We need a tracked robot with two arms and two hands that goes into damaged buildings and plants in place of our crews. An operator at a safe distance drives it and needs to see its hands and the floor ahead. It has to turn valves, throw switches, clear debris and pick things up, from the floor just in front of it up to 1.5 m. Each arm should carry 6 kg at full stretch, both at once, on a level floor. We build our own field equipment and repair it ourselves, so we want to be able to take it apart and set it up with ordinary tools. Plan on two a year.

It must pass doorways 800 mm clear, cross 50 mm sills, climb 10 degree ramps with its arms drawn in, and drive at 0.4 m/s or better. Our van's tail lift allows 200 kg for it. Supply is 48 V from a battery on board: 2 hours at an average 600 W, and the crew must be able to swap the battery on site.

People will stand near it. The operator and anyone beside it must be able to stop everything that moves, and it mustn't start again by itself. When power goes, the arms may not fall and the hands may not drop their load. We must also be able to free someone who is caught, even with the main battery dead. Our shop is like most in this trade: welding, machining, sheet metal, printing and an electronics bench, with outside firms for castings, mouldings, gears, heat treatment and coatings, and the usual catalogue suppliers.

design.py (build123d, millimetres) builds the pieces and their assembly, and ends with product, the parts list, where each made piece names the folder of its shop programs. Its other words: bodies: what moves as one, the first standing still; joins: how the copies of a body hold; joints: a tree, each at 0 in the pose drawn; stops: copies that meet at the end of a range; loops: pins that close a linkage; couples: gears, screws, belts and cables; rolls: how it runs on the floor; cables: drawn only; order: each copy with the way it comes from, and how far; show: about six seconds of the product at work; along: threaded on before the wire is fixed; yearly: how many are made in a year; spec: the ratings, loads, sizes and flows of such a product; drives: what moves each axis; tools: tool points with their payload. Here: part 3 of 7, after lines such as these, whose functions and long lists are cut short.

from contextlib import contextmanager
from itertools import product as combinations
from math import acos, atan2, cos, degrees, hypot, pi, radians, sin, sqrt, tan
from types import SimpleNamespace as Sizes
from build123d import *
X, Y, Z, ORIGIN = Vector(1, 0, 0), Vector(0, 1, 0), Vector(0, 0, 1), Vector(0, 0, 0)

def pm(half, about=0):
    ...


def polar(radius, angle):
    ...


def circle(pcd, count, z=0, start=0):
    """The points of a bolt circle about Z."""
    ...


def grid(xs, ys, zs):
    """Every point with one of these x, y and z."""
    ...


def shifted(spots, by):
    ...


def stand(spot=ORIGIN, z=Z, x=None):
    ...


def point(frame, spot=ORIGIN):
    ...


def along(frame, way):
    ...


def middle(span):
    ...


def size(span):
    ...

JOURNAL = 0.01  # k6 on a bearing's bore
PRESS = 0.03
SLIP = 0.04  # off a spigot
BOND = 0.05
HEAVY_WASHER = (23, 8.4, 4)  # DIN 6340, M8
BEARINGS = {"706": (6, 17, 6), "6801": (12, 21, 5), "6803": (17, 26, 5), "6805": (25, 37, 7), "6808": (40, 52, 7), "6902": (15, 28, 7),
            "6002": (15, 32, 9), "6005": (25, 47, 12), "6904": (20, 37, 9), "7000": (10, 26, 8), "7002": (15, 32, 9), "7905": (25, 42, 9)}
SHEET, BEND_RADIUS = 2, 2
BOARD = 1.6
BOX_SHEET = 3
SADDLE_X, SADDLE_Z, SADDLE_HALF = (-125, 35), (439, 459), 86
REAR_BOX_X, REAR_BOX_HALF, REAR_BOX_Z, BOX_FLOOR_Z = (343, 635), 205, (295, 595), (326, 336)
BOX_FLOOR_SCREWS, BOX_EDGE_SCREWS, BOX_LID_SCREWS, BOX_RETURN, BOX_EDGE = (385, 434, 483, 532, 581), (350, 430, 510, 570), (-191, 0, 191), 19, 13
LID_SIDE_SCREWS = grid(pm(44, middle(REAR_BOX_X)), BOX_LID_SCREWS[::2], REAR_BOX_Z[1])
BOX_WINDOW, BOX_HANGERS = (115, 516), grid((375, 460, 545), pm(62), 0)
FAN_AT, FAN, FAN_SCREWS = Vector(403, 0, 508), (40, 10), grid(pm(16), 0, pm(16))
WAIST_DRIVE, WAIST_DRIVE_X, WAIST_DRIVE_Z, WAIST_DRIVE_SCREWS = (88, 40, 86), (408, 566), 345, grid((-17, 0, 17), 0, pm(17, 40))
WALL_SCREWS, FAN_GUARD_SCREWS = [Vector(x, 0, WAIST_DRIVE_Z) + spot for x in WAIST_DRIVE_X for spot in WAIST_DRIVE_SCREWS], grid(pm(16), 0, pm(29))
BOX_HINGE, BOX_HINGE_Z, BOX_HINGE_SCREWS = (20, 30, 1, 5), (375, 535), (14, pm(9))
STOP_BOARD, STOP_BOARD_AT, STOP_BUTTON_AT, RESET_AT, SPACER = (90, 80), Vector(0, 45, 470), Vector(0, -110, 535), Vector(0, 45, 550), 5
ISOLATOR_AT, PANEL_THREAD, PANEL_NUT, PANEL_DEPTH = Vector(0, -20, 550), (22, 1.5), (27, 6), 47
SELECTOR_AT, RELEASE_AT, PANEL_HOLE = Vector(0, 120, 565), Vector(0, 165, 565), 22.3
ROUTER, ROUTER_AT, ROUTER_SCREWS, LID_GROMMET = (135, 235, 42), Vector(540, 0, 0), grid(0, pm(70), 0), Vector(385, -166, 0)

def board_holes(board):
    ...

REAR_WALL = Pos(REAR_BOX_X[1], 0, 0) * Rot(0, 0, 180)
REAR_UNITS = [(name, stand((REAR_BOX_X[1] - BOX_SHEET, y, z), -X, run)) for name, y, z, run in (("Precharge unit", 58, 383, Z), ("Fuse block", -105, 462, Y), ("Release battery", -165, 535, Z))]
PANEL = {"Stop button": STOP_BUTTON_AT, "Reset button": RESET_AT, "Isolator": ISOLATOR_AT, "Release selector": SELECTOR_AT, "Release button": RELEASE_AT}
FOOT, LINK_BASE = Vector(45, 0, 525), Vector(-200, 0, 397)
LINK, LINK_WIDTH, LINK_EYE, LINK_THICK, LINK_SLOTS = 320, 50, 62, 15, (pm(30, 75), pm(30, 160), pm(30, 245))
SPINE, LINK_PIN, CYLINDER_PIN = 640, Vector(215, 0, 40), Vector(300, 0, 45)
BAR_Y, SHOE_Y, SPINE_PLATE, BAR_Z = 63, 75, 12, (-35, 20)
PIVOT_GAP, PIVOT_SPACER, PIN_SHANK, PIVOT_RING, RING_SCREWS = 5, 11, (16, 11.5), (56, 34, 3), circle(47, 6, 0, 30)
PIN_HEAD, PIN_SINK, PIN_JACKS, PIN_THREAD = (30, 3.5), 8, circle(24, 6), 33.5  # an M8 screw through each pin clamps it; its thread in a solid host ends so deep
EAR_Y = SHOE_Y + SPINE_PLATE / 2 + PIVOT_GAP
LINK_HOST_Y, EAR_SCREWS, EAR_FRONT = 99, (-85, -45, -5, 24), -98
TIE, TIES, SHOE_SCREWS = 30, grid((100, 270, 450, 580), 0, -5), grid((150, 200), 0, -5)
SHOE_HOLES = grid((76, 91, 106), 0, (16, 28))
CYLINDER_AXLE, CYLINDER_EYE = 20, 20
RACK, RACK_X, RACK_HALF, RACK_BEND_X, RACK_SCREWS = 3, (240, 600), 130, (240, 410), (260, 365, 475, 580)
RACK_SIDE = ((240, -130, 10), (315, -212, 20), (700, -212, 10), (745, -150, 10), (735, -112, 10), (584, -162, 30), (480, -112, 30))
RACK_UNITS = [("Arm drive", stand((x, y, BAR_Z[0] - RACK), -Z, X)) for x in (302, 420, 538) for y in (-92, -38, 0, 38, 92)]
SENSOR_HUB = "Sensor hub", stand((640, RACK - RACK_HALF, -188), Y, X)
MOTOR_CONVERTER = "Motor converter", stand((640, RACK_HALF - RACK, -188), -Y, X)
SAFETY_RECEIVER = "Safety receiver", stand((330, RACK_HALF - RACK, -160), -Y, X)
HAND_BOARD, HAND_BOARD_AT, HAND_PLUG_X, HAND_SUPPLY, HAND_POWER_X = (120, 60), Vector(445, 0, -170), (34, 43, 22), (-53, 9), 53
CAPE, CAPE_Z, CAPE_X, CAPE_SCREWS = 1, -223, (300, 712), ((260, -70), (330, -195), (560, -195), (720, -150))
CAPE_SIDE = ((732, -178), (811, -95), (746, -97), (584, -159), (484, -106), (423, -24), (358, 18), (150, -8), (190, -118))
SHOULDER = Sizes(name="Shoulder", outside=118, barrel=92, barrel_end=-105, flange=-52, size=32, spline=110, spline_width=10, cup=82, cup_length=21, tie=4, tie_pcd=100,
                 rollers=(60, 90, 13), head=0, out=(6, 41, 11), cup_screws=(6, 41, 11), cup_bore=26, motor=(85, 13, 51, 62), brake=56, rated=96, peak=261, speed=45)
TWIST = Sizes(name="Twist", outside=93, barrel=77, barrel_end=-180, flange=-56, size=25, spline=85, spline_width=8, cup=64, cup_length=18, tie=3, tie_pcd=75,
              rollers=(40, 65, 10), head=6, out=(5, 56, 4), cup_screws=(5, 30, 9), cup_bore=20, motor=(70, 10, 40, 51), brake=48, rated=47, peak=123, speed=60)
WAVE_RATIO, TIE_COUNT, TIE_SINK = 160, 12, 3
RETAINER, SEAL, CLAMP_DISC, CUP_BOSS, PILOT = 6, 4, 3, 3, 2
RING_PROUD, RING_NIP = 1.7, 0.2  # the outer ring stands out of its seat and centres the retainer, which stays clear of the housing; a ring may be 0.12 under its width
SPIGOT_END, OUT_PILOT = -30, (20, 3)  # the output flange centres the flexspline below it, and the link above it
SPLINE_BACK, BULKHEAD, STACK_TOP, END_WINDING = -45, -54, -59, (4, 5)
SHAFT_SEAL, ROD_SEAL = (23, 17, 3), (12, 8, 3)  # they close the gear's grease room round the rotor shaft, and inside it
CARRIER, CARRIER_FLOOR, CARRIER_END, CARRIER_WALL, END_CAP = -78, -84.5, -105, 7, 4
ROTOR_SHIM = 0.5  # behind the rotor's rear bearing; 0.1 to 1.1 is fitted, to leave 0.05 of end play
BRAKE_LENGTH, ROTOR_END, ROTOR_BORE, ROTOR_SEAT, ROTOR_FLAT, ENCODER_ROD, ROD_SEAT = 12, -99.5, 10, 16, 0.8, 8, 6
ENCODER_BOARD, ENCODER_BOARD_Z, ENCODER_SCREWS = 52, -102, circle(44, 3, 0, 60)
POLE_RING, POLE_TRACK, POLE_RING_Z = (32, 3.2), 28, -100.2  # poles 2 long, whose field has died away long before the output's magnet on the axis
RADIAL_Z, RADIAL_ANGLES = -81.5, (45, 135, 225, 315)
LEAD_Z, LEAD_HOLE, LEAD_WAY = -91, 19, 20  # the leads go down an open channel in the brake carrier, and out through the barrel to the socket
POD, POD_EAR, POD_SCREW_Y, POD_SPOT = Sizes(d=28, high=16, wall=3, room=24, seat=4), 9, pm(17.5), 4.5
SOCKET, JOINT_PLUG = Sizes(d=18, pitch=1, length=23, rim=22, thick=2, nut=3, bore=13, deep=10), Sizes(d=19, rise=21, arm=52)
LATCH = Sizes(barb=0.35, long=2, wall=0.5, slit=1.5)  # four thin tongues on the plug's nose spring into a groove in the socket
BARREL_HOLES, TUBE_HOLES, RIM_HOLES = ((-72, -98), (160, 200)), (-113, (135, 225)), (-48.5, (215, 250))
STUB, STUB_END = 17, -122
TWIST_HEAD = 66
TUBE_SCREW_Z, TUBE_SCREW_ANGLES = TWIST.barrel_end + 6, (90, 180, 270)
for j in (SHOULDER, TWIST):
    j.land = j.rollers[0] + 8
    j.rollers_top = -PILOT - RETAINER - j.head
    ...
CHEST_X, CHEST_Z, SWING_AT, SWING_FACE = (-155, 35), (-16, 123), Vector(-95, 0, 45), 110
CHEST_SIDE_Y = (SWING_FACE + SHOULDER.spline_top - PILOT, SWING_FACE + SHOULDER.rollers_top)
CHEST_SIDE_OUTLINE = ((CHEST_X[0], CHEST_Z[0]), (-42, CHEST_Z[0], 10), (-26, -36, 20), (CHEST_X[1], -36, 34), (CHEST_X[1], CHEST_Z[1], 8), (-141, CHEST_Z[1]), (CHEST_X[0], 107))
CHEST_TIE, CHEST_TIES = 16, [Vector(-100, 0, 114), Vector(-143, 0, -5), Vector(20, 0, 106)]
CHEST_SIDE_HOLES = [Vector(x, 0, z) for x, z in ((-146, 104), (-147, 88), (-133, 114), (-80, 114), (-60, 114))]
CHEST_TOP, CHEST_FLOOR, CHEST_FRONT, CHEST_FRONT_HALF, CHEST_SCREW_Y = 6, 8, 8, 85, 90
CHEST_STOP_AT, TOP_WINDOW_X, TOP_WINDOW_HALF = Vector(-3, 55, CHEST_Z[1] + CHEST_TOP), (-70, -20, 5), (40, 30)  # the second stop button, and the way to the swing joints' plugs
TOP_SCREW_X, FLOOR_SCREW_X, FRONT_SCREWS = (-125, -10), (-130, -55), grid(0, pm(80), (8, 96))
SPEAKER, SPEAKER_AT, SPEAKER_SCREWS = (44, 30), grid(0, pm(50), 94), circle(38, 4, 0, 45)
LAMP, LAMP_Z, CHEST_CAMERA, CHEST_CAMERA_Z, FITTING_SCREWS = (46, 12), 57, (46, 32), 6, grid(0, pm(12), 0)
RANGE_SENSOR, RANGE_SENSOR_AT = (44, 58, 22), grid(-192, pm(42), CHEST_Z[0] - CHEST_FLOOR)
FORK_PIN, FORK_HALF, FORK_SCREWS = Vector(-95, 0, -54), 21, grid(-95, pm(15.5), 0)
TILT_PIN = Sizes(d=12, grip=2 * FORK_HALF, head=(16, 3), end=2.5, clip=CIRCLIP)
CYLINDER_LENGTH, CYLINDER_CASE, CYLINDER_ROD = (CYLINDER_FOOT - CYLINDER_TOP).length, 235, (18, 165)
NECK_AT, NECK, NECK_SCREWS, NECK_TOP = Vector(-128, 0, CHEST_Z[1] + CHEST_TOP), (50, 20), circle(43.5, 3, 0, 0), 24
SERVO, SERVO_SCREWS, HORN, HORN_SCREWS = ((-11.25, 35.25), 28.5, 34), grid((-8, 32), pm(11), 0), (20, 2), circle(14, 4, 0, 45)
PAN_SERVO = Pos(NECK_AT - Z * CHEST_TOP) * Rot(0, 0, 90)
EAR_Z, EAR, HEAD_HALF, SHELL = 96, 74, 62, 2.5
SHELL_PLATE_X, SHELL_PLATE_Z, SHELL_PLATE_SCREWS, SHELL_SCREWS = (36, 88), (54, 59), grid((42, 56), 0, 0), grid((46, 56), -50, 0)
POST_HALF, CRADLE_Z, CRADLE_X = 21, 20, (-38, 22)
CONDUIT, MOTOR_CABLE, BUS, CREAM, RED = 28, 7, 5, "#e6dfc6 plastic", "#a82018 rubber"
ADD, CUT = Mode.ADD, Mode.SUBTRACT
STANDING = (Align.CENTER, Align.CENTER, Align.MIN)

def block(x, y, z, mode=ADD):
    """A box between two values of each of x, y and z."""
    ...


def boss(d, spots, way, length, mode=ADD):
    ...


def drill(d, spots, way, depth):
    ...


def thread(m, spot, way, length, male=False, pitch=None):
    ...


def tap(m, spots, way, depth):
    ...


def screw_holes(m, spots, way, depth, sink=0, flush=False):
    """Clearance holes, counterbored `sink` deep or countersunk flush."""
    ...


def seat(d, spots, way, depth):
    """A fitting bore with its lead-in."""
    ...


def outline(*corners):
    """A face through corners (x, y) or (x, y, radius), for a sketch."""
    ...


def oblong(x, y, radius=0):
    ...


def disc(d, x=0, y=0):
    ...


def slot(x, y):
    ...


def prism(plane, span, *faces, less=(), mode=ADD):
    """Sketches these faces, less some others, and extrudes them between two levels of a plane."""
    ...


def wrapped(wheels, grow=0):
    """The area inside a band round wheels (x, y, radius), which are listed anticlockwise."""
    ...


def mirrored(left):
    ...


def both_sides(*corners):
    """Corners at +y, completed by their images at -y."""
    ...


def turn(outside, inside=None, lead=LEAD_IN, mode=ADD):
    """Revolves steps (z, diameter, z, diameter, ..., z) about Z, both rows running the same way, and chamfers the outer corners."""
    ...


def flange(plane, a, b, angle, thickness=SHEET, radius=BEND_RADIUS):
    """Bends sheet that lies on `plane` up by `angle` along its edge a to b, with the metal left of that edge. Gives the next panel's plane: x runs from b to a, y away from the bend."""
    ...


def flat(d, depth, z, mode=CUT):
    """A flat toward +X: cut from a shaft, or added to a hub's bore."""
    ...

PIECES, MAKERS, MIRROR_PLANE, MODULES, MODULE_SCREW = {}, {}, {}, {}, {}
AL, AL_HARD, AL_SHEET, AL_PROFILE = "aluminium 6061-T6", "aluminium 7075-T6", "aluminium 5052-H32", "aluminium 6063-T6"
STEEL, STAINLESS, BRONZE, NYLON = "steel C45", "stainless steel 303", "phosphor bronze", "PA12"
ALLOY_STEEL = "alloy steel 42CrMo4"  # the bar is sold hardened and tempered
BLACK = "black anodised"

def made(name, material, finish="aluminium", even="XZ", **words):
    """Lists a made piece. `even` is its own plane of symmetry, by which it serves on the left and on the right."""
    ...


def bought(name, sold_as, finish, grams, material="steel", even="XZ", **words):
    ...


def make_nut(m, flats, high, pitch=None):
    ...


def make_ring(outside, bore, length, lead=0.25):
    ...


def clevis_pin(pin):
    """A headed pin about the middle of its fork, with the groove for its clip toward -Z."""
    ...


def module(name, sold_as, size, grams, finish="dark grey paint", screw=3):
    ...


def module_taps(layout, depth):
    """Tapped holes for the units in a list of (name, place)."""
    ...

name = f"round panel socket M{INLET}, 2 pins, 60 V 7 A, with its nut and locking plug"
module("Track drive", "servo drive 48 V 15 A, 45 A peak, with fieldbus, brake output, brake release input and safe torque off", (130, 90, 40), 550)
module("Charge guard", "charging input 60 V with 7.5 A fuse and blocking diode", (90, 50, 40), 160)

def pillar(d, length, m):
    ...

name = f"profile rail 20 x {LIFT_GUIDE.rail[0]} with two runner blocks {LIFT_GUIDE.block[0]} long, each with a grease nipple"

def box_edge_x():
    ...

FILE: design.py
@made("Left box side", AL_SHEET)
def make_left_box_side():
    """Between the end walls its top is bent in, for the lid's screws."""
    face, (front, rear), high, bend = Y * -BOX_SHEET / 2, REAR_BOX_X, REAR_BOX_Z[1], 2 * BOX_SHEET
    a, b = front + BOX_RETURN + BOX_SHEET, rear - BOX_RETURN - BOX_SHEET
    vents = [disc(5, FAN_AT.X + p.X, FAN_AT.Z + p.Y) for p in (ORIGIN, *circle(17, 6), *circle(32, 12))]
    with BuildPart() as part:
        notches = [oblong((a, b), (high - bend, high + 1))] + [oblong((x, x + BOX_SHEET), (high - bend - BOX_SHEET, high + 1)) for x in (a - BOX_SHEET, b)]
        prism(Plane.XZ, pm(BOX_SHEET / 2), oblong(REAR_BOX_X, REAR_BOX_Z, 1), less=vents + notches)
        prism(flange(Plane(face, X, Y), (a, bend - high), (b, bend - high), 90, BOX_SHEET, BOX_SHEET), (0, BOX_SHEET), oblong((0, b - a), (0, BOX_RETURN - bend)))
        tap(3, [spot + face + Y * REAR_BOX_HALF for spot in LID_SIDE_SCREWS if spot.Y < 0], -Z, BOX_SHEET)
        screw_holes(5, grid(BOX_FLOOR_SCREWS, face.Y, middle(BOX_FLOOR_Z)), Y, BOX_SHEET)
        screw_holes(3, grid(box_edge_x(), face.Y, BOX_EDGE_SCREWS) + shifted(FAN_SCREWS, FAN_AT + face) + shifted(WALL_SCREWS, face), Y, BOX_SHEET)
        tap(3, shifted(FAN_GUARD_SCREWS, FAN_AT + face) + [Vector(REAR_BOX_X[1] - BOX_HINGE_SCREWS[0], face.Y, z + dz) for z in BOX_HINGE_Z for dz in BOX_HINGE_SCREWS[1]], Y, BOX_SHEET)
    return part.part


@made("Right box side", AL_SHEET)
def make_right_box_side():
    return mirrored(make_left_box_side())


def box_wall():
    """An end wall that stands on x = 0, with returns toward +X at its sides and its top."""
    bend, half = 2 * BOX_SHEET, REAR_BOX_HALF - BOX_SHEET
    a, (low, high) = half - bend, (REAR_BOX_Z[0], REAR_BOX_Z[1] - bend)
    prism(Plane.YZ, (0, BOX_SHEET), oblong(pm(a), (low, high)))
    for start, end in (((a, low), (a, high)), ((a, high), (-a, high)), ((-a, high), (-a, low))):
        flange(Plane.YZ, start, end, 90, BOX_SHEET, BOX_SHEET)
    block((bend, BOX_RETURN), pm(a), (REAR_BOX_Z[1] - BOX_SHEET, REAR_BOX_Z[1]))
    for y in (-half, half - BOX_SHEET):
        block((bend, BOX_RETURN), (y, y + BOX_SHEET), (low, high))
        tap(3, grid(BOX_EDGE, y, BOX_EDGE_SCREWS), Y, BOX_SHEET)
    tap(3, grid(BOX_EDGE, BOX_LID_SCREWS, REAR_BOX_Z[1]), -Z, BOX_SHEET)


@made("Box front wall", AL_SHEET)
def make_box_front_wall():
    with BuildPart() as part:
        box_wall()
        prism(Plane.YZ, (0, BOX_SHEET), oblong(pm(BOX_WINDOW[0]), (REAR_BOX_Z[0] - 20, BOX_WINDOW[1]), 6), mode=CUT)
    return part.part


@made("Box rear wall", AL_SHEET)
def make_box_rear_wall():
    """It is fitted turned half round."""
    with BuildPart() as part:
        box_wall()
        drill(PANEL_HOLE, [Vector(0, -at.Y, at.Z) for at in PANEL.values()], X, BOX_SHEET)
        module_taps([(name, REAR_WALL.inverse() * place) for name, place in REAR_UNITS], BOX_SHEET)
        levels = [z + dz for z in BOX_HINGE_Z for dz in BOX_HINGE_SCREWS[1]]
        tap(3, grid(0, pm(REAR_BOX_HALF - BOX_HINGE_SCREWS[0]), levels), X, BOX_SHEET)
        for way in (-1, 1):  # room for the tips of the hinges' screws
            screw_holes(3, grid(BOX_HINGE_SCREWS[0], way * (REAR_BOX_HALF - BOX_SHEET), levels), -Y * way, BOX_SHEET)
        tap(3, [Vector(0, p.X - STOP_BOARD_AT.Y, p.Y + STOP_BOARD_AT.Z) for p in board_holes(STOP_BOARD)], X, BOX_SHEET)
    return part.part


@made("Box lid", AL_SHEET)
def make_box_lid():
    under = Z * REAR_BOX_Z[1]
    with BuildPart() as part:
        prism(Plane.XY, (under.Z, under.Z + SHEET), oblong(REAR_BOX_X, pm(REAR_BOX_HALF), 1))
        screw_holes(3, grid(box_edge_x(), BOX_LID_SCREWS, under.Z) + LID_SIDE_SCREWS, Z, SHEET)
        screw_holes(4, shifted(ROUTER_SCREWS, ROUTER_AT + under), Z, SHEET)
        drill(22, LID_GROMMET + under, Z, SHEET)
    return part.part


@bought("Box hinge", f"stainless butt hinge {BOX_HINGE[1]} x {2 * BOX_HINGE[0]}", "stainless steel", 11, even="XY")
def make_box_hinge():
    """Folded round the box's corner; the side swings on it once its screws are out."""
    (leaf, high, thick, knuckle), (reach, levels) = BOX_HINGE, BOX_HINGE_SCREWS
    with BuildPart() as part:
        prism(Plane.XY, pm(high / 2), outline((-leaf, 0), (0, 0), (0, leaf), (thick, leaf), (thick, -thick), (-leaf, -thick)), disc(knuckle, 1.9, -1.9))
        screw_holes(3, grid(-reach, 0, levels), -Y, thick)
        screw_holes(3, grid(0, reach, levels), X, thick)
    return part.part


@bought("Grommet", "rubber grommet for a 22 hole, bore 16", "black rubber", 3, "rubber")
def make_grommet():
    with BuildPart() as part:
        turn((-2, 25, 0, 22, SHEET, 25, SHEET + 2), (-2, 16, SHEET + 2))
    return part.part


@bought("Router", "wireless router with four aerials, 12 V 20 W", "black plastic", 650, "ABS")
def make_router():
    deep, wide, high = ROUTER
    with BuildPart() as part:
        with BuildSketch():
            Rectangle(deep - 24, wide - 20)
        with BuildSketch(Plane.XY.offset(0.45 * high)):
            Rectangle(deep, wide)
        with BuildSketch(Plane.XY.offset(high)):
            Rectangle(deep - 60, wide - 50)
        loft(ruled=True)
        for end in (-1, 1):  # the aerials are folded down
            boss(12, (-45, end * (wide / 2 - 12), 14), Y * end, 30)
            prism(Plane.XY, (10, 18), outline(*((x, end * (wide / 2 + y)) for x, y in ((-50, 8), (-10, 8), (92, 24), (92, 30), (-10, 24), (-50, 22)))))
            boss(12, (-deep / 2 + 12, end * 30, 14), -X, 30)
            prism(Plane.XY, (10, 18), outline(*((-deep / 2 - x, end * y) for x, y in ((8, 24), (8, 60), (16, 150), (22, 150), (24, 60), (22, 24)))))
        tap(4, ROUTER_SCREWS, Z, 8)
        drill(3, grid(0, range(-30, 31, 15), high), -Z, 0.5)  # its lamps
    return part.part


@bought("Fan", f"fan {FAN[0]} x {FAN[1]}, 12 V 1 W", "black plastic", 18, "PBT")
def make_fan():
    d, thick = FAN
    with BuildPart() as part:
        prism(Plane.XZ, (-thick, 0), oblong(pm(d / 2), pm(d / 2), 3), less=[disc(d - 2)])
        prism(Plane.XZ, (-thick + 1, -1), disc(18), *(Rot(0, 0, 72 * k) * oblong((0, d / 2 - 0.5), pm(2)) for k in range(5)))
        tap(3, FAN_SCREWS, Y, thick)
    return part.part


def panel_body(*front):
    """A switch for a hole of 22.3."""
    d, pitch = PANEL_THREAD
    turn((-PANEL_DEPTH, d - 2, -13, d, 0, *front), lead=1)
    thread(d, ORIGIN, -Z, 13, male=True, pitch=pitch)


@bought("Stop button", "emergency stop button 22 mm, 40 mm head, twist release, 2 NC", "#c0281e plastic", 60, "PA6")
def make_stop_button():
    with BuildPart() as part:
        panel_body(29.5, 11, 18, 20, 40, 39)
    return part.part


@bought("Reset button", "push button 22 mm, flush, momentary, 1 changeover, 24 V 3 A", "#2456a8 plastic", 35, "PA6")
def make_reset_button():
    with BuildPart() as part:
        panel_body(29.5, 10, 22, 12)
    return part.part


@bought("Isolator", "battery isolator switch 60 V 100 A for a 22 hole, with turning handle", "black plastic", 120, "PA6")
def make_isolator():
    with BuildPart() as part:
        panel_body(36, 8, 16, 14)
        prism(Plane.XY, (14, 28), slot(pm(22), pm(5)))
    return part.part


@bought("Release selector", "rotary switch 22 mm, 12 positions, 24 V 3 A", "black plastic", 70, "PA6")
def make_release_selector():
    with BuildPart() as part:
        panel_body(29.5, 10, 22, 14)
        prism(Plane.XY, (14, 26), slot(pm(14), pm(3)))
    return part.part


@bought("Release button", "push button 22 mm with guard collar, momentary, 2 NO, 24 V 3 A", "#e0b820 plastic", 40, "PA6")
def make_release_button():
    with BuildPart() as part:
        panel_body(29.5, 18)
        drill(24, Z * 18, -Z, 7)
    return part.part


bought("Panel nut", "panel nut M22 x 1.5", "black plastic", 3, "PA6")(lambda: make_nut(PANEL_THREAD[0], *PANEL_NUT, PANEL_THREAD[1]))


def bare_board(board):
    with BuildPart() as part:
        prism(Plane.XY, (0, BOARD), oblong(pm(board[0] / 2), pm(board[1] / 2)))
        drill(3.2, board_holes(board), Z, BOARD)
    return part.part


@made("Stop board", "FR4", "green")
def make_stop_board():
    return bare_board(STOP_BOARD)


bought("Board spacer", f"spacer sleeve 6 x 3.2 x {SPACER}", "white plastic", 0.2, "PA6")(lambda: make_ring(6, 3.2, SPACER, 0))
module("Computer", "fanless control computer 24 V 90 W with fieldbus master and CAN port", (230, 100, 190), 3600, "black paint", 4)
module("Contactor", "power distributor: DC contactor 48 V 100 A with mirror contact, coil 24 V 6 W, a return bar, and a fuse for each of nine outputs", (70, 50, 70), 420, "black plastic", 4)
module("Converter 24 V", "DC converter 48 V to 24 V 20 A", (90, 56, 120), 750, "aluminium", 4)
module("Converter 12 V", "DC converter 48 V to 12 V 10 A", (90, 56, 90), 480, "aluminium", 4)
module("Precharge unit", "precharge unit 48 V: force-guided relay 30 A, resistor 2.2 ohm 50 W, and a coil output that closes the contactor at 90 % of the battery's voltage", (50, 40, 35), 110, "black plastic")
module("Fuse block", "blade fuse block, two feeds of 30 A and eight ways, with a return bar and fuses", (80, 40, 30), 110, "black plastic")
module("Release battery", "buffer battery 24 V 0.6 Ah with its charger, output fused at 3 A", (76, 44, 66), 330, "black plastic")
MODULES["Waist drive"] = WAIST_DRIVE


@bought("Waist drive", "servo drive 48 V 15 A, 45 A peak, with fieldbus, brake output, brake release input and safe torque off, for wall mounting", "dark grey paint", 450, "aluminium", "YZ")
def make_waist_drive():
    length, width, height = WAIST_DRIVE
    with BuildPart() as part:
        prism(Plane.XY, (0, height - 6), oblong(pm(length / 2), pm(width / 2), 2))
        block(pm(0.4 * length), pm(5), (height - 6, height))
        tap(3, shifted(WAIST_DRIVE_SCREWS, -Y * width / 2), Y, 7)
    return part.part


# ======================================================================== Spine and links
def pivot_seat(place, thick, sink=0):
    """The bearing seat of a pivot and the holes for its ring; `place` stands on the outer face."""
    _, outside, width = BEARINGS["6904"]
    inward = along(place, -Z)
    if sink:
        drill(PIVOT_RING[0] + 1, place.position, inward, sink)
    seat(outside, point(place, -Z * sink), inward, width)
    drill(outside - 5, place.position, inward, thick)
    tap(3, [point(place, spot - Z * sink) for spot in RING_SCREWS], inward, 9)


@made("Pivot pin", STEEL, "steel")
def make_pivot_pin():
    """z = 0 is its host's face. Its shoulder stays clear of that, so that the screw draws head, inner ring and spacer tight."""
    (journal, _, width), (rim, thick) = BEARINGS["6904"], PIN_HEAD
    head = PIVOT_SPACER + width
    with BuildPart() as part:
        turn((-PIN_SHANK[1], PIN_SHANK[0] - SLIP / 2, 0.3, journal - SLIP, PIVOT_SPACER, journal + JOURNAL, head, 25, head + 0.3, rim, head + thick))
        screw_holes(8, Z * (head + thick), -Z, head + thick + PIN_SHANK[1], PIN_SINK)
        tap(3, shifted(PIN_JACKS, Z * (head + thick)), -Z, thick)  # for jacking it out of the bearing
    return part.part


bought("Heavy washer", "hardened washer DIN 6340 M8", "blackened steel", 11)(lambda: make_ring(*HEAVY_WASHER))

@made("Pivot spacer", STAINLESS, "stainless steel")
def make_pivot_spacer():
    with BuildPart() as part:
        turn((0, 30, PIVOT_SPACER - 0.3, 25, PIVOT_SPACER), (0, BEARINGS["6904"][0] + 0.05, PIVOT_SPACER))
    return part.part


@made("Pivot ring", AL)
def make_pivot_ring():
    outside, bore, thick = PIVOT_RING
    with BuildPart() as part:
        prism(Plane.XY, (0, thick), disc(outside), less=[disc(bore)])
        screw_holes(3, RING_SCREWS, Z, thick)
    return part.part


@made("Lift link", AL_HARD)
def make_lift_link():
    eye, half = LINK_EYE / 2, LINK_WIDTH / 2
    corner = eye * tan(radians(22.5))
    end = ((-eye, corner, 3), (-corner, eye, 3), (corner, eye, 3), (corner + 14, half, 12))
    with BuildPart() as part:
        prism(Plane.XY, (0, LINK_THICK), outline(*both_sides(*end, *((LINK - x, *rest) for x, *rest in reversed(end)))), less=[slot(x, pm(10)) for x in LINK_SLOTS])
        for x in (0, LINK):
            pivot_seat(Pos(x, 0, LINK_THICK), LINK_THICK)
    return part.part


@made("Left ear", AL_HARD)
def make_left_ear():
    with BuildPart() as part:
        prism(Plane.XZ, (EAR_Y, EAR_Y + LINK_THICK), outline((EAR_FRONT, SADDLE_Z[0], 3), (SADDLE_X[1], SADDLE_Z[0], 3), (FOOT.X + 48, FOOT.Z + 4, 34), (FOOT.X - 4, FOOT.Z + 46, 34), (EAR_FRONT, 462, 6)))
        pivot_seat(stand(FOOT - Y * (EAR_Y + LINK_THICK), -Y, X), LINK_THICK)
        screw_holes(8, grid(EAR_SCREWS, -EAR_Y - LINK_THICK, middle(SADDLE_Z)), Y, LINK_THICK, 8)
    return part.part


@made("Right ear", AL_HARD)
def make_right_ear():
    return mirrored(make_left_ear())


@made("Spine bar", AL_HARD, BLACK)
def make_spine_bar():
    face = -Y * SPINE_PLATE / 2
    with BuildPart() as part:
        prism(Plane.XZ, pm(SPINE_PLATE / 2), outline((60, BAR_Z[0], 6), (RACK_X[1], BAR_Z[0], 20), (SPINE + 26, -22, 20), (SPINE + 26, BAR_Z[1], 20), (60, BAR_Z[1], 6)))
        seat(PIN_SHANK[0], X * SPINE + face, Y, SPINE_PLATE)
        seat(PIN_SHANK[0], X * SPINE - face, -Y, SPINE_PLATE)
        screw_holes(8, shifted(TIES, face), Y, SPINE_PLATE)
        tap(8, shifted(SHOE_SCREWS, face), Y, SPINE_PLATE)
        tap(5, grid(RACK_SCREWS, 0, BAR_Z[0]), Z, 14)
    return part.part


@made("Spine shoe", AL_HARD)
def make_spine_shoe():
    face = -Y * SPINE_PLATE / 2
    with BuildPart() as part:
        prism(Plane.XZ, pm(SPINE_PLATE / 2), outline((-28, -28, 26), (290, -20, 10), (325, 30, 20), (320, 68, 20), (195, 70, 30), (-28, 26, 26)))
        for d, spot in ((PIN_SHANK[0], ORIGIN), (32, LINK_PIN), (CYLINDER_AXLE, CYLINDER_PIN)):
            seat(d, spot + face, Y, SPINE_PLATE)
            seat(d, spot - face, -Y, SPINE_PLATE)
        screw_holes(8, shifted(TIES[:2] + SHOE_SCREWS, face), Y, SPINE_PLATE)
        screw_holes(4, shifted(SHOE_HOLES, face), Y, SPINE_PLATE)
    return part.part


@made("Spine tie", AL)
def make_spine_tie():
    return pillar(TIE, 2 * BAR_Y - SPINE_PLATE, 8)


@made("Link axle", AL_HARD)
def make_link_axle():
    inner = SHOE_Y - SPINE_PLATE / 2
    with BuildPart() as part:
        turn((-LINK_HOST_Y, 32 + PRESS, -inner, 36, inner, 32 + PRESS, LINK_HOST_Y))
        for end in (-1, 1):
            seat(PIN_SHANK[0], Z * end * LINK_HOST_Y, -Z * end, PIN_SHANK[1] + 1)
            tap(8, Z * end * LINK_HOST_Y, -Z * end, PIN_THREAD)
    return part.part


@made("Cylinder axle", STEEL, "steel")
def make_cylinder_axle():
    return pillar(CYLINDER_AXLE, 2 * SHOE_Y + SPINE_PLATE, 6)


@made("Cylinder sleeve", AL)
def make_cylinder_sleeve():
    span = CYLINDER_EYE / 2 + 0.1, SHOE_Y - SPINE_PLATE / 2
    with BuildPart() as part:
        turn((span[0], 28, span[1]), (span[0], CYLINDER_AXLE + 0.2, span[1]))
    return part.part


@made("Drive rack", AL_SHEET, BLACK)
def make_drive_rack():
    web, edge = Plane((0, 0, BAR_Z[0]), X, -Z), RACK_HALF - 2 * RACK
    (a, b), root = RACK_BEND_X, BAR_Z[0] - 2 * RACK
    with BuildPart() as part:
        prism(web, (0, RACK), outline(*both_sides((a, edge), (b, edge), (b, edge - 6), (RACK_X[1], edge - 6, 5))))
        flange(web, (a, -edge), (b, -edge), 90, RACK, RACK)
        flange(web, (b, edge), (a, edge), 90, RACK, RACK)
        for y in (-RACK_HALF, RACK_HALF - RACK):
            prism(Plane.XZ, (-y, -y - RACK), outline((a, root), *RACK_SIDE, (b, root - 8), (b, root)))
            tap(3, [Vector(x, y, z) for x, z in CAPE_SCREWS], Y, RACK)
            tap(3, [HAND_BOARD_AT + (p.X, y, p.Y) for p in board_holes(HAND_BOARD)], Y, RACK)
        screw_holes(5, grid(RACK_SCREWS, pm(BAR_Y), BAR_Z[0]), -Z, RACK)
        module_taps([*RACK_UNITS, SENSOR_HUB, MOTOR_CONVERTER, SAFETY_RECEIVER], RACK)
    return part.part


@made("Cape", "fabric", "#1e1c1a fabric")
def make_cape():
    back, radius = Plane.XY.offset(CAPE_Z), 3
    (a, b), edge = CAPE_X, RACK_HALF - radius
    with BuildPart() as part:
        prism(back, (0, CAPE), outline(*both_sides((a - 4, edge - 3), (a, edge - 3), (a, edge), (b, edge), (b, edge - 3), (b + 4, edge - 3))))
        flange(back, (a, -edge), (b, -edge), 90, CAPE, radius)
        flange(back, (b, edge), (a, edge), 90, CAPE, radius)
        for y in (-RACK_HALF - CAPE, RACK_HALF):
            prism(Plane.XZ, (-y, -y - CAPE), outline((a, CAPE_Z + CAPE + radius), (b, CAPE_Z + CAPE + radius), *CAPE_SIDE))
            screw_holes(3, [Vector(x, y, z) for x, z in CAPE_SCREWS], Y, CAPE)
        wide = 2 * (edge - 3)
        for start, end, folds in (((b + 4, -wide / 2), (b + 4, wide / 2), ((64, 46), (-18, 112))), ((a - 4, wide / 2), (a - 4, -wide / 2), ((43, 148),))):
            panel = back
            for angle, length in folds:
                panel = flange(panel, start, end, angle, CAPE, radius)
                prism(panel, (0, CAPE), oblong((0, wide), (0, length)))
                start, end = (wide, length), (0, length)
    return part.part


@made("Hand board", "FR4", "green")
def make_hand_board():
    return bare_board(HAND_BOARD)


module("Arm drive", "servo drive 48 V 8 A, 24 A peak, with fieldbus, two encoder inputs, brake output, brake release input and safe torque off", (88, 32, 85), 260, "black paint")
module("Sensor hub", "industrial USB hub 12 V 3 A with audio and lamp outputs, and a servo bus that has its own supply input", (70, 36, 24), 90, "black paint")
module("Motor converter", "DC converter 48 V to 24 V 12 A and 12 V 5 A, cooled through its base", (70, 40, 30), 210, "black paint")
module("Safety receiver", "radio emergency stop receiver 24 V 2 W, two safety contacts, paired with four stop transmitters, for the operator and everyone near", (60, 36, 24), 90, "black paint")

# ======================================================================== Strain wave joints
def radial(d, z, angles):
    """Points on a cylinder about Z, each with the way inward."""
    return [(Vector(*polar(d / 2, a), z), Vector(*polar(-1, a), 0)) for a in angles]


def output_flange(j):
    """Without a head, the flexspline's screws and the link's share holes that are tapped through."""
    bore, foot = j.rollers[0], j.rollers_foot + 0.1
    head = (0, TWIST_HEAD, -j.head - 1) if j.head else (0,)
    with BuildPart() as part:
        turn((OUT_PILOT[1], OUT_PILOT[0] - SLIP / 2, *head, j.land, j.rollers_top, bore + JOURNAL, foot, j.cup_bore - SLIP / 2, SPIGOT_END))
        seat(ROD_SEAT, Z * SPIGOT_END, Z, OUT_PILOT[1] - SPIGOT_END)
        tap(j.cup_screw, shifted(j.cup_spots, Z * foot), Z, 13 if j.head else -foot)
        if j.head:
            tap(j.out[0], j.out_spots, -Z, j.head + 1)
    return part.part


def bearing_retainer(j):
    """The tie screws draw it down on the bearing's outer ring."""
    top, foot = j.rollers_top + RETAINER, j.housing_top + RING_NIP
    with BuildPart() as part:
        turn((top, j.outside - 2, foot), (top, j.land + 8, j.rollers_top, j.rollers[1] + SLIP, foot), lead=0.3)
        screw_holes(j.tie, shifted(j.ties, Z * top), -Z, top - foot, TIE_SINK)
    return part.part


def gear_housing(j):
    foot = j.spline_top - PILOT
    with BuildPart() as part:
        turn((j.housing_top, j.outside, foot), (j.housing_top, j.rollers[1], j.rollers_foot, j.rollers[1] - 6, j.rollers_foot - 2, j.cup + 2, j.spline_top, j.spline, foot))
        screw_holes(j.tie, shifted(j.ties, Z * j.housing_top), -Z, j.housing_top - j.spline_top)
    return part.part


def clamp_disc(j):
    with BuildPart() as part:
        turn((j.rollers_foot, j.land, j.cup_top), (j.rollers_foot, j.cup_bore + 0.2, j.cup_top), lead=0.3)
        screw_holes(j.cup_screw, shifted(j.cup_spots, Z * j.cup_top), Z, CLAMP_DISC)
    return part.part


def motor_housing(j, tapped=True):
    top, stator, (_, seat_d, width) = j.spline_top - PILOT - 0.2, j.motor[0] + BOND, BEARINGS["6803"]
    with BuildPart() as part:
        turn((top, j.outside, j.flange, j.barrel, j.barrel_end),
             (top, j.spline, SPLINE_BACK, j.cup + 2, SPLINE_BACK - 1, SHAFT_SEAL[0], BULKHEAD + width, seat_d, BULKHEAD, stator - 3, STACK_TOP, stator, j.barrel_end))
        (tap if tapped else screw_holes)(j.tie, shifted(j.ties, Z * SPLINE_BACK), -Z, min(SPLINE_BACK - j.flange, 9.5))
        for spot, way in radial(j.barrel, RADIAL_Z, RADIAL_ANGLES):
            screw_holes(3, spot, way, 5, flush=True)
        drill(LEAD_HOLE, (j.barrel / 2, 0, LEAD_Z), -X, 6)
        screw_holes(3, grid(j.barrel / 2, POD_SCREW_Y, LEAD_Z), -X, 12)
        if j is TWIST:
            for spot, way in radial(j.barrel, TUBE_SCREW_Z, TUBE_SCREW_ANGLES):
                screw_holes(4, spot, way, 5, flush=True)
        for spot, way in radial(j.barrel, *TUBE_HOLES) if j is TWIST else [hole for z in BARREL_HOLES[0] for hole in radial(j.barrel, z, BARREL_HOLES[1])]:
            drill(5.5, spot, way, 5)
    return part.part


def rotor_shaft(j):
    journal, _, width = BEARINGS["6803"]
    hub, foot = j.motor[2], STACK_TOP - j.motor[1]
    with BuildPart() as part:
        turn((j.spline_top - 2, ROTOR_SEAT - SLIP, SPLINE_BACK, journal + JOURNAL, BULKHEAD, journal + 2.5, STACK_TOP + 2, hub + 3, STACK_TOP, hub - BOND, foot, journal + 2.5, CARRIER,
              journal + JOURNAL, CARRIER_FLOOR - 0.5, ROTOR_SEAT - SLIP, ROTOR_END), (j.spline_top - 2, ROTOR_BORE + 0.2, ROTOR_END), lead=0.3)
        seat(ROD_SEAL[0], Z * (j.spline_top - 2), -Z, ROD_SEAL[2] + 0.6)
        for z in ((j.spline_top, SPLINE_BACK), (CARRIER_FLOOR - 0.5, ROTOR_END)):
            flat(ROTOR_SEAT, ROTOR_FLAT + 0.05, z)
    return part.part


def brake_carrier(j):
    outside, (_, seat_d, width) = j.motor[0], BEARINGS["6803"]
    with BuildPart() as part:
        turn((CARRIER, outside, CARRIER_END), (CARRIER, seat_d, CARRIER - width - ROTOR_SHIM, seat_d - 3, CARRIER_FLOOR, outside - 2 * CARRIER_WALL, CARRIER_END))
        tap(2.5, shifted(j.brake_spots, Z * CARRIER_FLOOR), Z, CARRIER - CARRIER_FLOOR)
        tap(3, shifted(j.cap_spots, Z * CARRIER_END), Z, 10)
        for spot, way in radial(outside, RADIAL_Z, RADIAL_ANGLES):
            tap(3, spot, way, 8)
        block((j.brake / 2 + 0.5, outside), pm(LEAD_WAY / 2), (CARRIER_END, CARRIER), CUT)
        tap(3, grid(outside / 2, POD_SCREW_Y, LEAD_Z), -X, 2 * CARRIER_WALL + 1)
        drill(POD_SPOT, grid(round(sqrt(outside ** 2 - (size(POD_SCREW_Y) + POD_SPOT + 1) ** 2) / 2, 1), POD_SCREW_Y, LEAD_Z), X, CARRIER_WALL)  # spot faces, to start the drill
    return part.part


def socket_pod(j):
    """It sits on the barrel over the leads' hole, and holds the joint's socket. Its ears are low, and so pass the yoke."""
    face, ears = j.socket.position, j.barrel / 2 + POD.seat
    with BuildPart() as part:
        prism(Plane.YZ, (j.barrel / 4, ears), *(wrapped([(0, LEAD_Z, POD.d / 2 + 1), (y, LEAD_Z, POD_EAR / 2 + 0.5)]) for y in POD_SCREW_Y))
        boss(POD.d, face, -X, POD.high - POD.seat)
        drill(j.barrel, ORIGIN, -Z, -j.barrel_end + POD.d)
        drill(SOCKET.d + 0.3, face, -X, POD.wall)
        drill(POD.room, face - X * POD.wall, -X, face.X)
        screw_holes(3, grid(ears, POD_SCREW_Y, LEAD_Z), -X, ears)
    return part.part


def end_cap(j, stub=False):
    back, pad = CARRIER_END - END_CAP, ENCODER_BOARD_Z - BOARD
    tail = (back, STUB + 2.5, STUB_END + BEARINGS["6803"][2] + 1, STUB + JOURNAL, STUB_END) if stub else (back,)
    outside = j.barrel if j is SHOULDER else j.motor[0] - 0.2
    with BuildPart() as part:
        turn((pad, j.motor[0] - 2 * CARRIER_WALL - SLIP, CARRIER_END, outside, *tail), (pad, 36, CARRIER_END, 9.5, tail[-1]), lead=0.4)
        screw_holes(3, shifted(j.cap_spots, Z * back), Z, END_CAP, flush=True)
        tap(2.5, shifted(ENCODER_SCREWS, Z * pad), -Z, pad - back)
    return part.part


@made("Shoulder output flange", AL_HARD)
def make_shoulder_output_flange():
    return output_flange(SHOULDER)


@made("Twist output flange", AL_HARD)
def make_twist_output_flange():
    return output_flange(TWIST)


@made("Shoulder bearing retainer", AL_HARD)
def make_shoulder_bearing_retainer():
    return bearing_retainer(SHOULDER)


@made("Twist bearing retainer", AL_HARD, BLACK)
def make_twist_bearing_retainer():
    return bearing_retainer(TWIST)


@made("Spread gear housing", AL_HARD)
def make_spread_gear_housing():
    return gear_housing(SHOULDER)


@made("Twist gear housing", AL_HARD, BLACK)
def make_twist_gear_housing():
    return gear_housing(TWIST)


@made("Shoulder clamp disc", STAINLESS, "stainless steel")
def make_shoulder_clamp_disc():
    return clamp_disc(SHOULDER)


@made("Twist clamp disc", STAINLESS, "stainless steel")
def make_twist_clamp_disc():
    return clamp_disc(TWIST)


@made("Swing motor housing", AL_HARD)
def make_swing_motor_housing():
    return motor_housing(SHOULDER)


@made("Shoulder drum", AL_HARD)
def make_shoulder_drum():
    with BuildPart() as part:
        add(motor_housing(SHOULDER, tapped=False))
        for spot, way in radial(SHOULDER.outside, *RIM_HOLES):
            tap(3, spot, way, 5)
    return part.part


@made("Upper arm tube", AL_HARD)
def make_upper_arm_tube():
    return motor_housing(TWIST)


@made("Shoulder rotor shaft", STAINLESS, "stainless steel")
def make_shoulder_rotor_shaft():
    return rotor_shaft(SHOULDER)


@made("Twist rotor shaft", STAINLESS, "stainless steel")
def make_twist_rotor_shaft():
    return rotor_shaft(TWIST)


@made("Shoulder brake carrier", AL)
def make_shoulder_brake_carrier():
    return brake_carrier(SHOULDER)


@made("Twist brake carrier", AL)
def make_twist_brake_carrier():
    return brake_carrier(TWIST)


@made("Shoulder socket pod", NYLON, "black paint")
def make_shoulder_socket_pod():
    return socket_pod(SHOULDER)


@made("Twist socket pod", NYLON, "black paint")
def make_twist_socket_pod():
    return socket_pod(TWIST)


@made("Swing end cap", AL)
def make_swing_end_cap():
    return end_cap(SHOULDER)


@made("Spread end cap", AL_HARD)
def make_spread_end_cap():
    return end_cap(SHOULDER, stub=True)


@made("Twist end cap", AL)
def make_twist_end_cap():
    return end_cap(TWIST)


@made("Encoder rod", STAINLESS, "stainless steel")
def make_encoder_rod():
    with BuildPart() as part:
        turn((SPIGOT_END + 13, ROD_SEAT + PRESS, SPIGOT_END, ENCODER_ROD, ROTOR_END), (SPIGOT_END + 13, 0, ROTOR_END + 2.5, 6 + BOND, ROTOR_END), lead=0.25)
    return part.part


@made("Encoder board", "FR4", "green")
def make_encoder_board():
    with BuildPart() as part:
        boss(ENCODER_BOARD, ORIGIN, Z, BOARD)
        drill(2.7, ENCODER_SCREWS, Z, BOARD)
    return part.part


def make_roller_ring(size, outer):
    bore, outside, width = size
    p, h, c = (bore + outside) / 4 - 0.4, 0.26 * width, width / 2
    with BuildPart() as ring:
        with BuildSketch(Plane.XZ):
            edge, far = (p + 0.15, outside / 2) if outer else (p - 0.15, bore / 2)
            add(outline((edge, 0), (far, 0), (far, width), (edge, width), (edge, c + h), (edge + h, c), (edge, c - h)))
        revolve(axis=Axis.Z)
        chamfer(ring.edges().filter_by(GeomType.CIRCLE).group_by(SortBy.RADIUS)[-1 if outer else 0], 0.4)
    return ring.part


def make_circular_spline(j):
    with BuildPart() as part:
        turn((j.spline_top, j.spline, SPLINE_BACK), (j.spline_top, j.cup + 0.2, SPLINE_BACK), lead=0.3)
        screw_holes(j.tie, shifted(j.ties, Z * j.spline_top), -Z, j.spline_width)
    return part.part


def make_flexspline(j):
    with BuildPart() as part:
        turn((j.cup_top, j.cup_boss, j.cup_top - 1, j.cup - 0.6, j.spline_top, j.cup, SPLINE_BACK),
             (j.cup_top, j.cup_bore, j.cup_top - CUP_BOSS, j.cup_boss, j.cup_top - 1.6, j.cup - 1.8, SPLINE_BACK), lead=0)
        screw_holes(j.cup_screw, shifted(j.cup_spots, Z * j.cup_top), -Z, CUP_BOSS)
    return part.part


def make_wave_generator(j):
    top = j.spline_top - 2
    with BuildPart() as part:
        turn((top, j.cup - 2, SPLINE_BACK), (top, ROTOR_SEAT, SPLINE_BACK), lead=0.3)
        turn((top, j.cup - 18, top - 3), (top, ROTOR_SEAT + 10, top - 3), lead=0, mode=CUT)
        flat(ROTOR_SEAT, ROTOR_FLAT, (top, SPLINE_BACK), ADD)
    return part.part


def make_stator(j):
    outside, stack, _, gap = j.motor
    with BuildPart() as part:
        turn((STACK_TOP + END_WINDING[0], outside - 5, STACK_TOP, outside, STACK_TOP - stack, outside - 5, STACK_TOP - stack - END_WINDING[1]),
             (STACK_TOP + END_WINDING[0], gap + 3, STACK_TOP, gap, STACK_TOP - stack, gap + 3, STACK_TOP - stack - END_WINDING[1]), lead=0.3)
    return part.part


def make_brake_magnet(j):
    back = CARRIER_FLOOR - BRAKE_LENGTH
    with BuildPart() as part:
        turn((CARRIER_FLOOR, j.brake, back), (CARRIER_FLOOR, 27, CARRIER_FLOOR - 1.5, j.brake - 12, CARRIER_FLOOR - 4, 22, back), lead=0)
        screw_holes(2.5, shifted(j.brake_spots, Z * back), Z, BRAKE_LENGTH, 2.5)
    return part.part


def make_brake_disc(j):
    top = CARRIER_FLOOR - 0.5
    with BuildPart() as part:
        turn((top, 21, CARRIER_FLOOR - 1.6, j.brake - 13, CARRIER_FLOOR - 3.9, 21, ROTOR_END + 2.5), (top, ROTOR_SEAT, ROTOR_END + 2.5), lead=0)
        flat(ROTOR_SEAT, ROTOR_FLAT, (top, ROTOR_END + 2.5), ADD)
    return part.part


def list_joint_units(j, rollers, reducer, motor, brake, torque, holding):
    """The bought parts of one size of joint, with their grams."""
    name = f"crossed roller bearing {' x '.join(map(str, j.rollers))}"
    bought(f"{j.name} rollers outer", name, "ground steel", rollers[0])(lambda: make_roller_ring(j.rollers, True))
    bought(f"{j.name} rollers inner", name, "ground steel", rollers[1])(lambda: make_roller_ring(j.rollers, False))
    name = f"strain wave reducer, flat cup component set {j.size}, {WAVE_RATIO} to 1, {j.rated} N m, peak {j.peak} N m"
    bought(f"{j.name} circular spline", name, "grey steel", reducer[0])(lambda: make_circular_spline(j))
    bought(f"{j.name} flexspline", name, "bright steel", reducer[1])(lambda: make_flexspline(j))
    bought(f"{j.name} wave generator", name, "bright steel", reducer[2])(lambda: make_wave_generator(j))
    name = f"frameless torque motor {j.motor[0]} x {j.motor[1]}, bore {j.motor[2]}, 48 V, {torque} N m, with Hall sensors"
    bought(f"{j.name} stator", name, "copper", motor[0])(lambda: make_stator(j))
    bought(f"{j.name} rotor", name, "nickel", motor[1])(lambda: make_ring(j.motor[3] - 1.2, j.motor[2], j.motor[1]))
    name = f"thin spring-applied brake {holding} N m, 24 V, {j.brake} x {BRAKE_LENGTH}"
    bought(f"{j.name} brake magnet", name, "blackened steel", brake[0])(lambda: make_brake_magnet(j))
    bought(f"{j.name} brake disc", name, "steel", brake[1])(lambda: make_brake_disc(j))
    bought(f"{j.name} seal", f"rotary lip seal {j.land} x {j.land + 8} x {SEAL}", "black rubber", 6, "rubber NBR")(lambda: make_ring(j.land + 8, j.land, SEAL))


list_joint_units(SHOULDER, (170, 130), (280, 60, 170), (210, 85), (150, 25), 1.4, 1.3)
list_joint_units(TWIST, (90, 70), (130, 35, 75), (150, 53), (105, 20), 0.75, 0.6)
bought("Encoder ring", f"multipole ferrite encoder ring {POLE_RING[0]} x {ROTOR_SEAT} x {POLE_RING[1]}, 22 pole pairs on its face, on a track of {POLE_TRACK}", "black plastic", 7, "ferrite")(lambda: make_ring(POLE_RING[0], ROTOR_SEAT, POLE_RING[1]))
bought("Shaft seal", "rotary lip seal 17 x 23 x 3", "black rubber", 1.3, "rubber NBR")(lambda: make_ring(*SHAFT_SEAL))
bought("Rotor shim", f"precision shim rings 22 x 26, {ROTOR_SHIM} in all, chosen to set the rotor's end play", "steel", 0.6)(lambda: make_ring(25.9, 22, ROTOR_SHIM, 0))
bought("Rod seal", "rotary lip seal 8 x 12 x 3", "black rubber", 0.5, "rubber NBR")(lambda: make_ring(*ROD_SEAL))
bought("Encoder magnet", "diametric encoder magnet 6 x 2.5", "nickel", 0.5)(lambda: make_ring(6, 0, 2.5))


# Three poles for each phase, two for the brake, five for the Hall sensors, twelve for the encoder board
name = f"keyed push-pull connector size 3, 30 poles of 3.5 A: panel socket M{SOCKET.d} x {SOCKET.pitch} with its round nut, and elbow plug with collet and bend relief for a cable of {MOTOR_CABLE}"


@bought("Joint socket", name, "nickel", 28, "brass")
def make_joint_socket():
    with BuildPart() as part:
        turn((-SOCKET.length, SOCKET.d - 3, -15, SOCKET.d, 0, SOCKET.rim, SOCKET.thick), lead=0.3)
        drill(SOCKET.bore + 0.1, Z * SOCKET.thick, -Z, SOCKET.deep)
        drill(SOCKET.bore + 1, Z * (SOCKET.thick - SOCKET.deep), Z, LATCH.long + 0.05)
        thread(SOCKET.d, ORIGIN, -Z, 15, male=True, pitch=SOCKET.pitch)
    return part.part


@bought("Joint socket nut", name, "nickel", 3, "brass")
def make_joint_socket_nut():
    with BuildPart() as part:
        turn((0, SOCKET.rim, SOCKET.nut), (0, SOCKET.d, SOCKET.nut), lead=0)
        thread(SOCKET.d, ORIGIN, Z, SOCKET.nut, pitch=SOCKET.pitch)
    return part.part


@bought("Joint plug", name, "blackened steel", 65, "brass")
def make_joint_plug():
    """It latches in the socket, and its cable leaves toward +X."""
    d, rise, arm, nose = JOINT_PLUG.d, JOINT_PLUG.rise, JOINT_PLUG.arm, -Z * SOCKET.deep
    with BuildPart() as part:
        boss(SOCKET.bore, nose, Z, SOCKET.deep)
        with Locations(nose):
            Cone(SOCKET.bore / 2, SOCKET.bore / 2 + 0.05 + LATCH.barb, LATCH.long, align=STANDING)
        prism(Plane.XY, (nose.Z, -1), disc(SOCKET.bore - 2 * LATCH.wall), oblong(pm(d), pm(LATCH.slit / 2)), oblong(pm(LATCH.slit / 2), pm(d)), less=[disc(SOCKET.bore - 4 * LATCH.wall)], mode=CUT)
        boss(d - 1, ORIGIN, Z, rise)
        boss(d, (-d / 2, 0, rise), X, d)
        for across, reach in ((d - 2, arm / 2), (d - 5, 2 * arm / 3), (MOTOR_CABLE + 3, arm)):
            boss(across, Z * rise, X, reach)
    return part.part


# ======================================================================== Chest
@made("Left chest side", AL_HARD)
def make_left_chest_side():
    j, (inner, outer) = SHOULDER, CHEST_SIDE_Y
    outside, inside, thick = -Y * outer, -Y * inner, outer - inner
    with BuildPart() as part:
        prism(Plane.XZ, CHEST_SIDE_Y, outline(*CHEST_SIDE_OUTLINE))
        drill(j.outside - 1.5, SWING_AT + outside, Y, RING_PROUD)
        seat(j.rollers[1], SWING_AT + outside + Y * RING_PROUD, Y, j.rollers[2] - RING_PROUD)
        drill(j.cup + 2, SWING_AT + outside, Y, thick)
        seat(j.spline, SWING_AT + inside, -Y, PILOT)
        screw_holes(j.tie, [SWING_AT + outside + (p.X, 0, p.Y) for p in j.ties], Y, thick)
        pivot_seat(stand(outside, -Y, X), thick, outer - BAR_Y - SPINE_PLATE / 2 - PIVOT_SPACER - BEARINGS["6904"][2])
        screw_holes(6, shifted(CHEST_TIES, outside), Y, thick, 7)
        tap(3, shifted(CHEST_SIDE_HOLES, outside), Y, 7)
        tap(5, grid(TOP_SCREW_X, -CHEST_SCREW_Y, CHEST_Z[1]), -Z, 12)
        tap(5, grid(FLOOR_SCREW_X, -CHEST_SCREW_Y, CHEST_Z[0]), Z, 11)
        tap(4, [spot + X * CHEST_X[0] for spot in FRONT_SCREWS if spot.Y < 0], X, 10)
    return part.part


@made("Right chest side", AL_HARD)
def make_right_chest_side():
    return mirrored(make_left_chest_side())


@made("Chest tie", AL)
def make_chest_tie():
    return pillar(CHEST_TIE, 2 * CHEST_SIDE_Y[0], 6)


@made("Chest top", AL)
def make_chest_top():
    top, (front, step_x, rear), (wide, narrow) = Z * NECK_AT.Z, TOP_WINDOW_X, TOP_WINDOW_HALF
    with BuildPart() as part:
        prism(Plane.XY, (CHEST_Z[1], top.Z), outline(*both_sides((CHEST_X[0], CHEST_SIDE_Y[0], 2), (-141, CHEST_SIDE_Y[0], 2), (-141, CHEST_SIDE_Y[1], 2), (CHEST_X[1] - 10, CHEST_SIDE_Y[1], 5))),
              less=[disc(HORN[0] + 1, NECK_AT.X), outline(*both_sides((front, wide, 10), (step_x, wide, 5), (step_x, narrow, 5), (rear, narrow, 10)))])
        drill(PANEL_HOLE, CHEST_STOP_AT, -Z, CHEST_TOP)
        screw_holes(5, grid(TOP_SCREW_X, pm(CHEST_SCREW_Y), top.Z), -Z, CHEST_TOP)
        screw_holes(2.5, [point(PAN_SERVO, spot + Z * CHEST_TOP) for spot in SERVO_SCREWS], -Z, CHEST_TOP, flush=True)
        tap(3, shifted(NECK_SCREWS, NECK_AT), -Z, CHEST_TOP)
    return part.part


@made("Chest floor", AL, BLACK)
def make_chest_floor():
    under = Z * (CHEST_Z[0] - CHEST_FLOOR)
    with BuildPart() as part:
        prism(Plane.XY, (under.Z, CHEST_Z[0]), outline((-166, 26, 4), *both_sides((-206, 26, 4), (-206, 62, 4), (CHEST_X[0] - CHEST_FRONT, 70, 4), (CHEST_X[0], CHEST_SIDE_Y[1], 2), (-47, CHEST_SIDE_Y[1], 3)), (-166, -26, 4)))
        screw_holes(5, grid(FLOOR_SCREW_X, pm(CHEST_SCREW_Y), under.Z), Z, CHEST_FLOOR)
        screw_holes(6, shifted(FORK_SCREWS, under), Z, CHEST_FLOOR)
        screw_holes(3, [at + spot + Z * CHEST_FLOOR for at in RANGE_SENSOR_AT for spot in FITTING_SCREWS], -Z, CHEST_FLOOR, flush=True)
    return part.part


@made("Chest front", AL)
def make_chest_front():
    face = X * (CHEST_X[0] - CHEST_FRONT)
    with BuildPart() as part:
        prism(Plane.YZ, (face.X, CHEST_X[0]), oblong(pm(CHEST_FRONT_HALF), (CHEST_Z[0], NECK_AT.Z), 4), less=[disc(SPEAKER[1] + 1, at.Y, at.Z) for at in SPEAKER_AT])
        prism(Plane.YZ, (face.X, face.X + 2), oblong(pm(17), (86, 108), 3), mode=CUT)
        screw_holes(4, shifted(FRONT_SCREWS, face), X, CHEST_FRONT, 4.4)
        tap(2.5, [face + at + (0, p.X, p.Y) for at in SPEAKER_AT for p in SPEAKER_SCREWS], X, CHEST_FRONT)
        for z in (LAMP_Z, CHEST_CAMERA_Z):
            screw_holes(3, shifted(FITTING_SCREWS, face + Z * z), X, CHEST_FRONT)
            drill(8, face + Z * z, X, CHEST_FRONT)
    return part.part


@made("Cylinder fork", AL_HARD)
def make_cylinder_fork():
    top, (x, _, z) = CHEST_Z[0] - CHEST_FLOOR, FORK_PIN
    with BuildPart() as part:
        prism(Plane.XZ, pm(FORK_HALF), outline((x - 14, top), (x - 14, z - 14, 14), (x + 14, z - 14, 14), (x + 14, top)))
        block(pm(15, x), pm(CYLINDER_EYE / 2 + 0.2), (z - 15, top - 8), CUT)
        seat(TILT_PIN.d, FORK_PIN - Y * FORK_HALF, Y, 2 * FORK_HALF)
        tap(6, shifted(FORK_SCREWS, Z * top), -Z, 16)
    return part.part


@made("Tilt pin", ALLOY_STEEL, "steel")
def make_tilt_pin():
    return clevis_pin(TILT_PIN)


name = "electric cylinder 48 V 200 W, ball screw, 4 kN, stroke 90, with brake and absolute encoder"


@bought("Tilt cylinder", name, "black paint", 2100, "aluminium")
def make_tilt_cylinder():
    with BuildPart() as part:
        prism(Plane.XZ, pm(CYLINDER_EYE / 2), outline((-13, 30), (-13, -13, 13), (13, -13, 13), (13, 30)), less=[disc(12.05)])
        prism(Plane.XY, (28, 105), outline(*both_sides((28, 21), (21, 28), (-21, 28), (-28, 21))))
        prism(Plane.XY, (105, CYLINDER_CASE), oblong(pm(19), pm(19), 5))
        drill(CYLINDER_ROD[0] + 0.1, Z * CYLINDER_CASE, -Z, CYLINDER_CASE - 110)
    return part.part


@bought("Tilt cylinder rod", name, "chrome", 380)
def make_tilt_cylinder_rod():
    with BuildPart() as part:
        boss(CYLINDER_ROD[0], -Z * 14, -Z, CYLINDER_ROD[1] - 14)
        prism(Plane.XZ, pm(CYLINDER_EYE / 2), disc(36), less=[disc(CYLINDER_AXLE + 0.1)])
    return part.part


@bought("Speaker", "loudspeaker 44, 8 ohm 3 W", "grey steel", 35)
def make_speaker():
    with BuildPart() as part:
        turn((-13, 24, -6, SPEAKER[1], 0, SPEAKER[0], 3), lead=0.4)
        with Locations((0, 0, 3)):
            Cone(5, 15, 6, align=(Align.CENTER, Align.CENTER, Align.MAX), mode=CUT)
        screw_holes(2.5, SPEAKER_SCREWS, Z, 3)
    return part.part


@bought("Lamp", "LED spot 46, 12 V 5 W", "#ffe9a0 plastic", 40, "aluminium")
def make_lamp():
    d, length = LAMP
    with BuildPart() as part:
        turn((0, d, length, d - 6, length + 2), lead=1)
        tap(3, FITTING_SCREWS, Z, 7)
    return part.part


@bought("Chest camera", "fisheye camera 46, USB, 5 V 2 W", "dark grey steel", 110, "aluminium")
def make_chest_camera():
    d, length = CHEST_CAMERA
    with BuildPart() as part:
        with Locations((0, 0, length - 20)):
            Sphere(19.5)
        block(pm(d / 2), pm(d / 2), (-10, length - 6), CUT)
        turn((0, d - 6, 10, d, length), (0, 0, length - 5, d - 5, length), lead=0.8)
        tap(3, FITTING_SCREWS, Z, 7)
    return part.part

@bought("Range sensor", "time-of-flight range sensor, USB, 5 V 3 W", "black plastic", 70, "ABS")
def make_range_sensor():
    deep, wide, high = RANGE_SENSOR
    with BuildPart() as part:
        block(pm(10), pm(18), (-8, 0))
        prism(Plane.YZ, pm(deep / 2), oblong(pm(wide / 2), (-8 - high, -8), 3))
        prism(Plane.YZ, (-deep / 2, 1 - deep / 2), oblong(pm(wide / 2 - 4), (-5 - high, -11), 2), mode=CUT)
        tap(3, FITTING_SCREWS, -Z, 7)
    return part.part


# ======================================================================== Head
name = "bus servo 12 V, 4 N m, 28.5 x 46.5 x 34, with absolute encoder, horn and idler"


@bought("Head servo", name, "black plastic", 72, "aluminium")
def make_head_servo():
    x, wide, deep = SERVO
    with BuildPart() as part:
        prism(Plane.XY, (-deep, 0), oblong(x, pm(wide / 2), 2), less=[disc(6.2)])
        for z, way in ((0, -Z), (-deep, Z)):
            drill(HORN[0] + 0.2, Z * z, way, 4.1)
            tap(2.5, shifted(SERVO_SCREWS, Z * z), way, 6)
    return part.part


@bought("Head servo horn", name, "aluminium", 10, "aluminium")
def make_head_servo_horn():
    (d, high), deep = HORN, SERVO[2]
    with BuildPart() as part:
        turn((-deep - high, d, 4 - deep, 6, -4, d, high), lead=0.3)
        tap(2.5, shifted(HORN_SCREWS, Z * high), -Z, 5.5)
        tap(2.5, shifted(HORN_SCREWS, -Z * (deep + high)), Z, 5.5)
    return part.part


@made("Neck housing", AL)
def make_neck_housing():
    (d, high), (_, outside, width) = NECK, BEARINGS["6805"]
    with BuildPart() as part:
        turn((0, d, high), (0, outside - 4, high - width, outside, high))
        screw_holes(3, NECK_SCREWS, Z, high)
    return part.part


@made("Neck shaft", AL_HARD)
def make_neck_shaft():
    foot, (journal, _, width) = HORN[1] - CHEST_TOP, BEARINGS["6805"]
    with BuildPart() as part:
        turn((foot, HORN[0], NECK[1] - width - 1, journal + JOURNAL, NECK[1], journal + 3, NECK[1] + 1, 36, NECK_TOP))
        screw_holes(2.5, shifted(HORN_SCREWS, Z * foot), Z, NECK_TOP - foot)
    return part.part


@made("Head post", AL, BLACK)
def make_head_post():
    screw_z, shelf, foot = EAR_Z - SERVO_SCREWS[-1].X, SHELL_PLATE_Z[0], NECK_TOP + 5
    low, high = pm(5, screw_z)
    with BuildPart() as part:
        prism(Plane.XZ, pm(POST_HALF), outline((-16, NECK_TOP), (31, NECK_TOP), (31, shelf - 9, 5), (62, shelf - 9), (62, shelf), (31, shelf, 4), (31, high), (-14.5, high), (-14.5, low, 3), (15, low, 4), (15, foot, 4), (-16, foot)))
        block((-16, 15), pm(SERVO[2] / 2), (foot + 6, high), CUT)
        screw_holes(2.5, shifted(HORN_SCREWS, Z * foot), -Z, 5, 2.5)
        screw_holes(2.5, grid(pm(11), -POST_HALF, screw_z), Y, 2 * POST_HALF)
        tap(3, shifted(SHELL_PLATE_SCREWS, Z * shelf), -Z, 9)
    return part.part
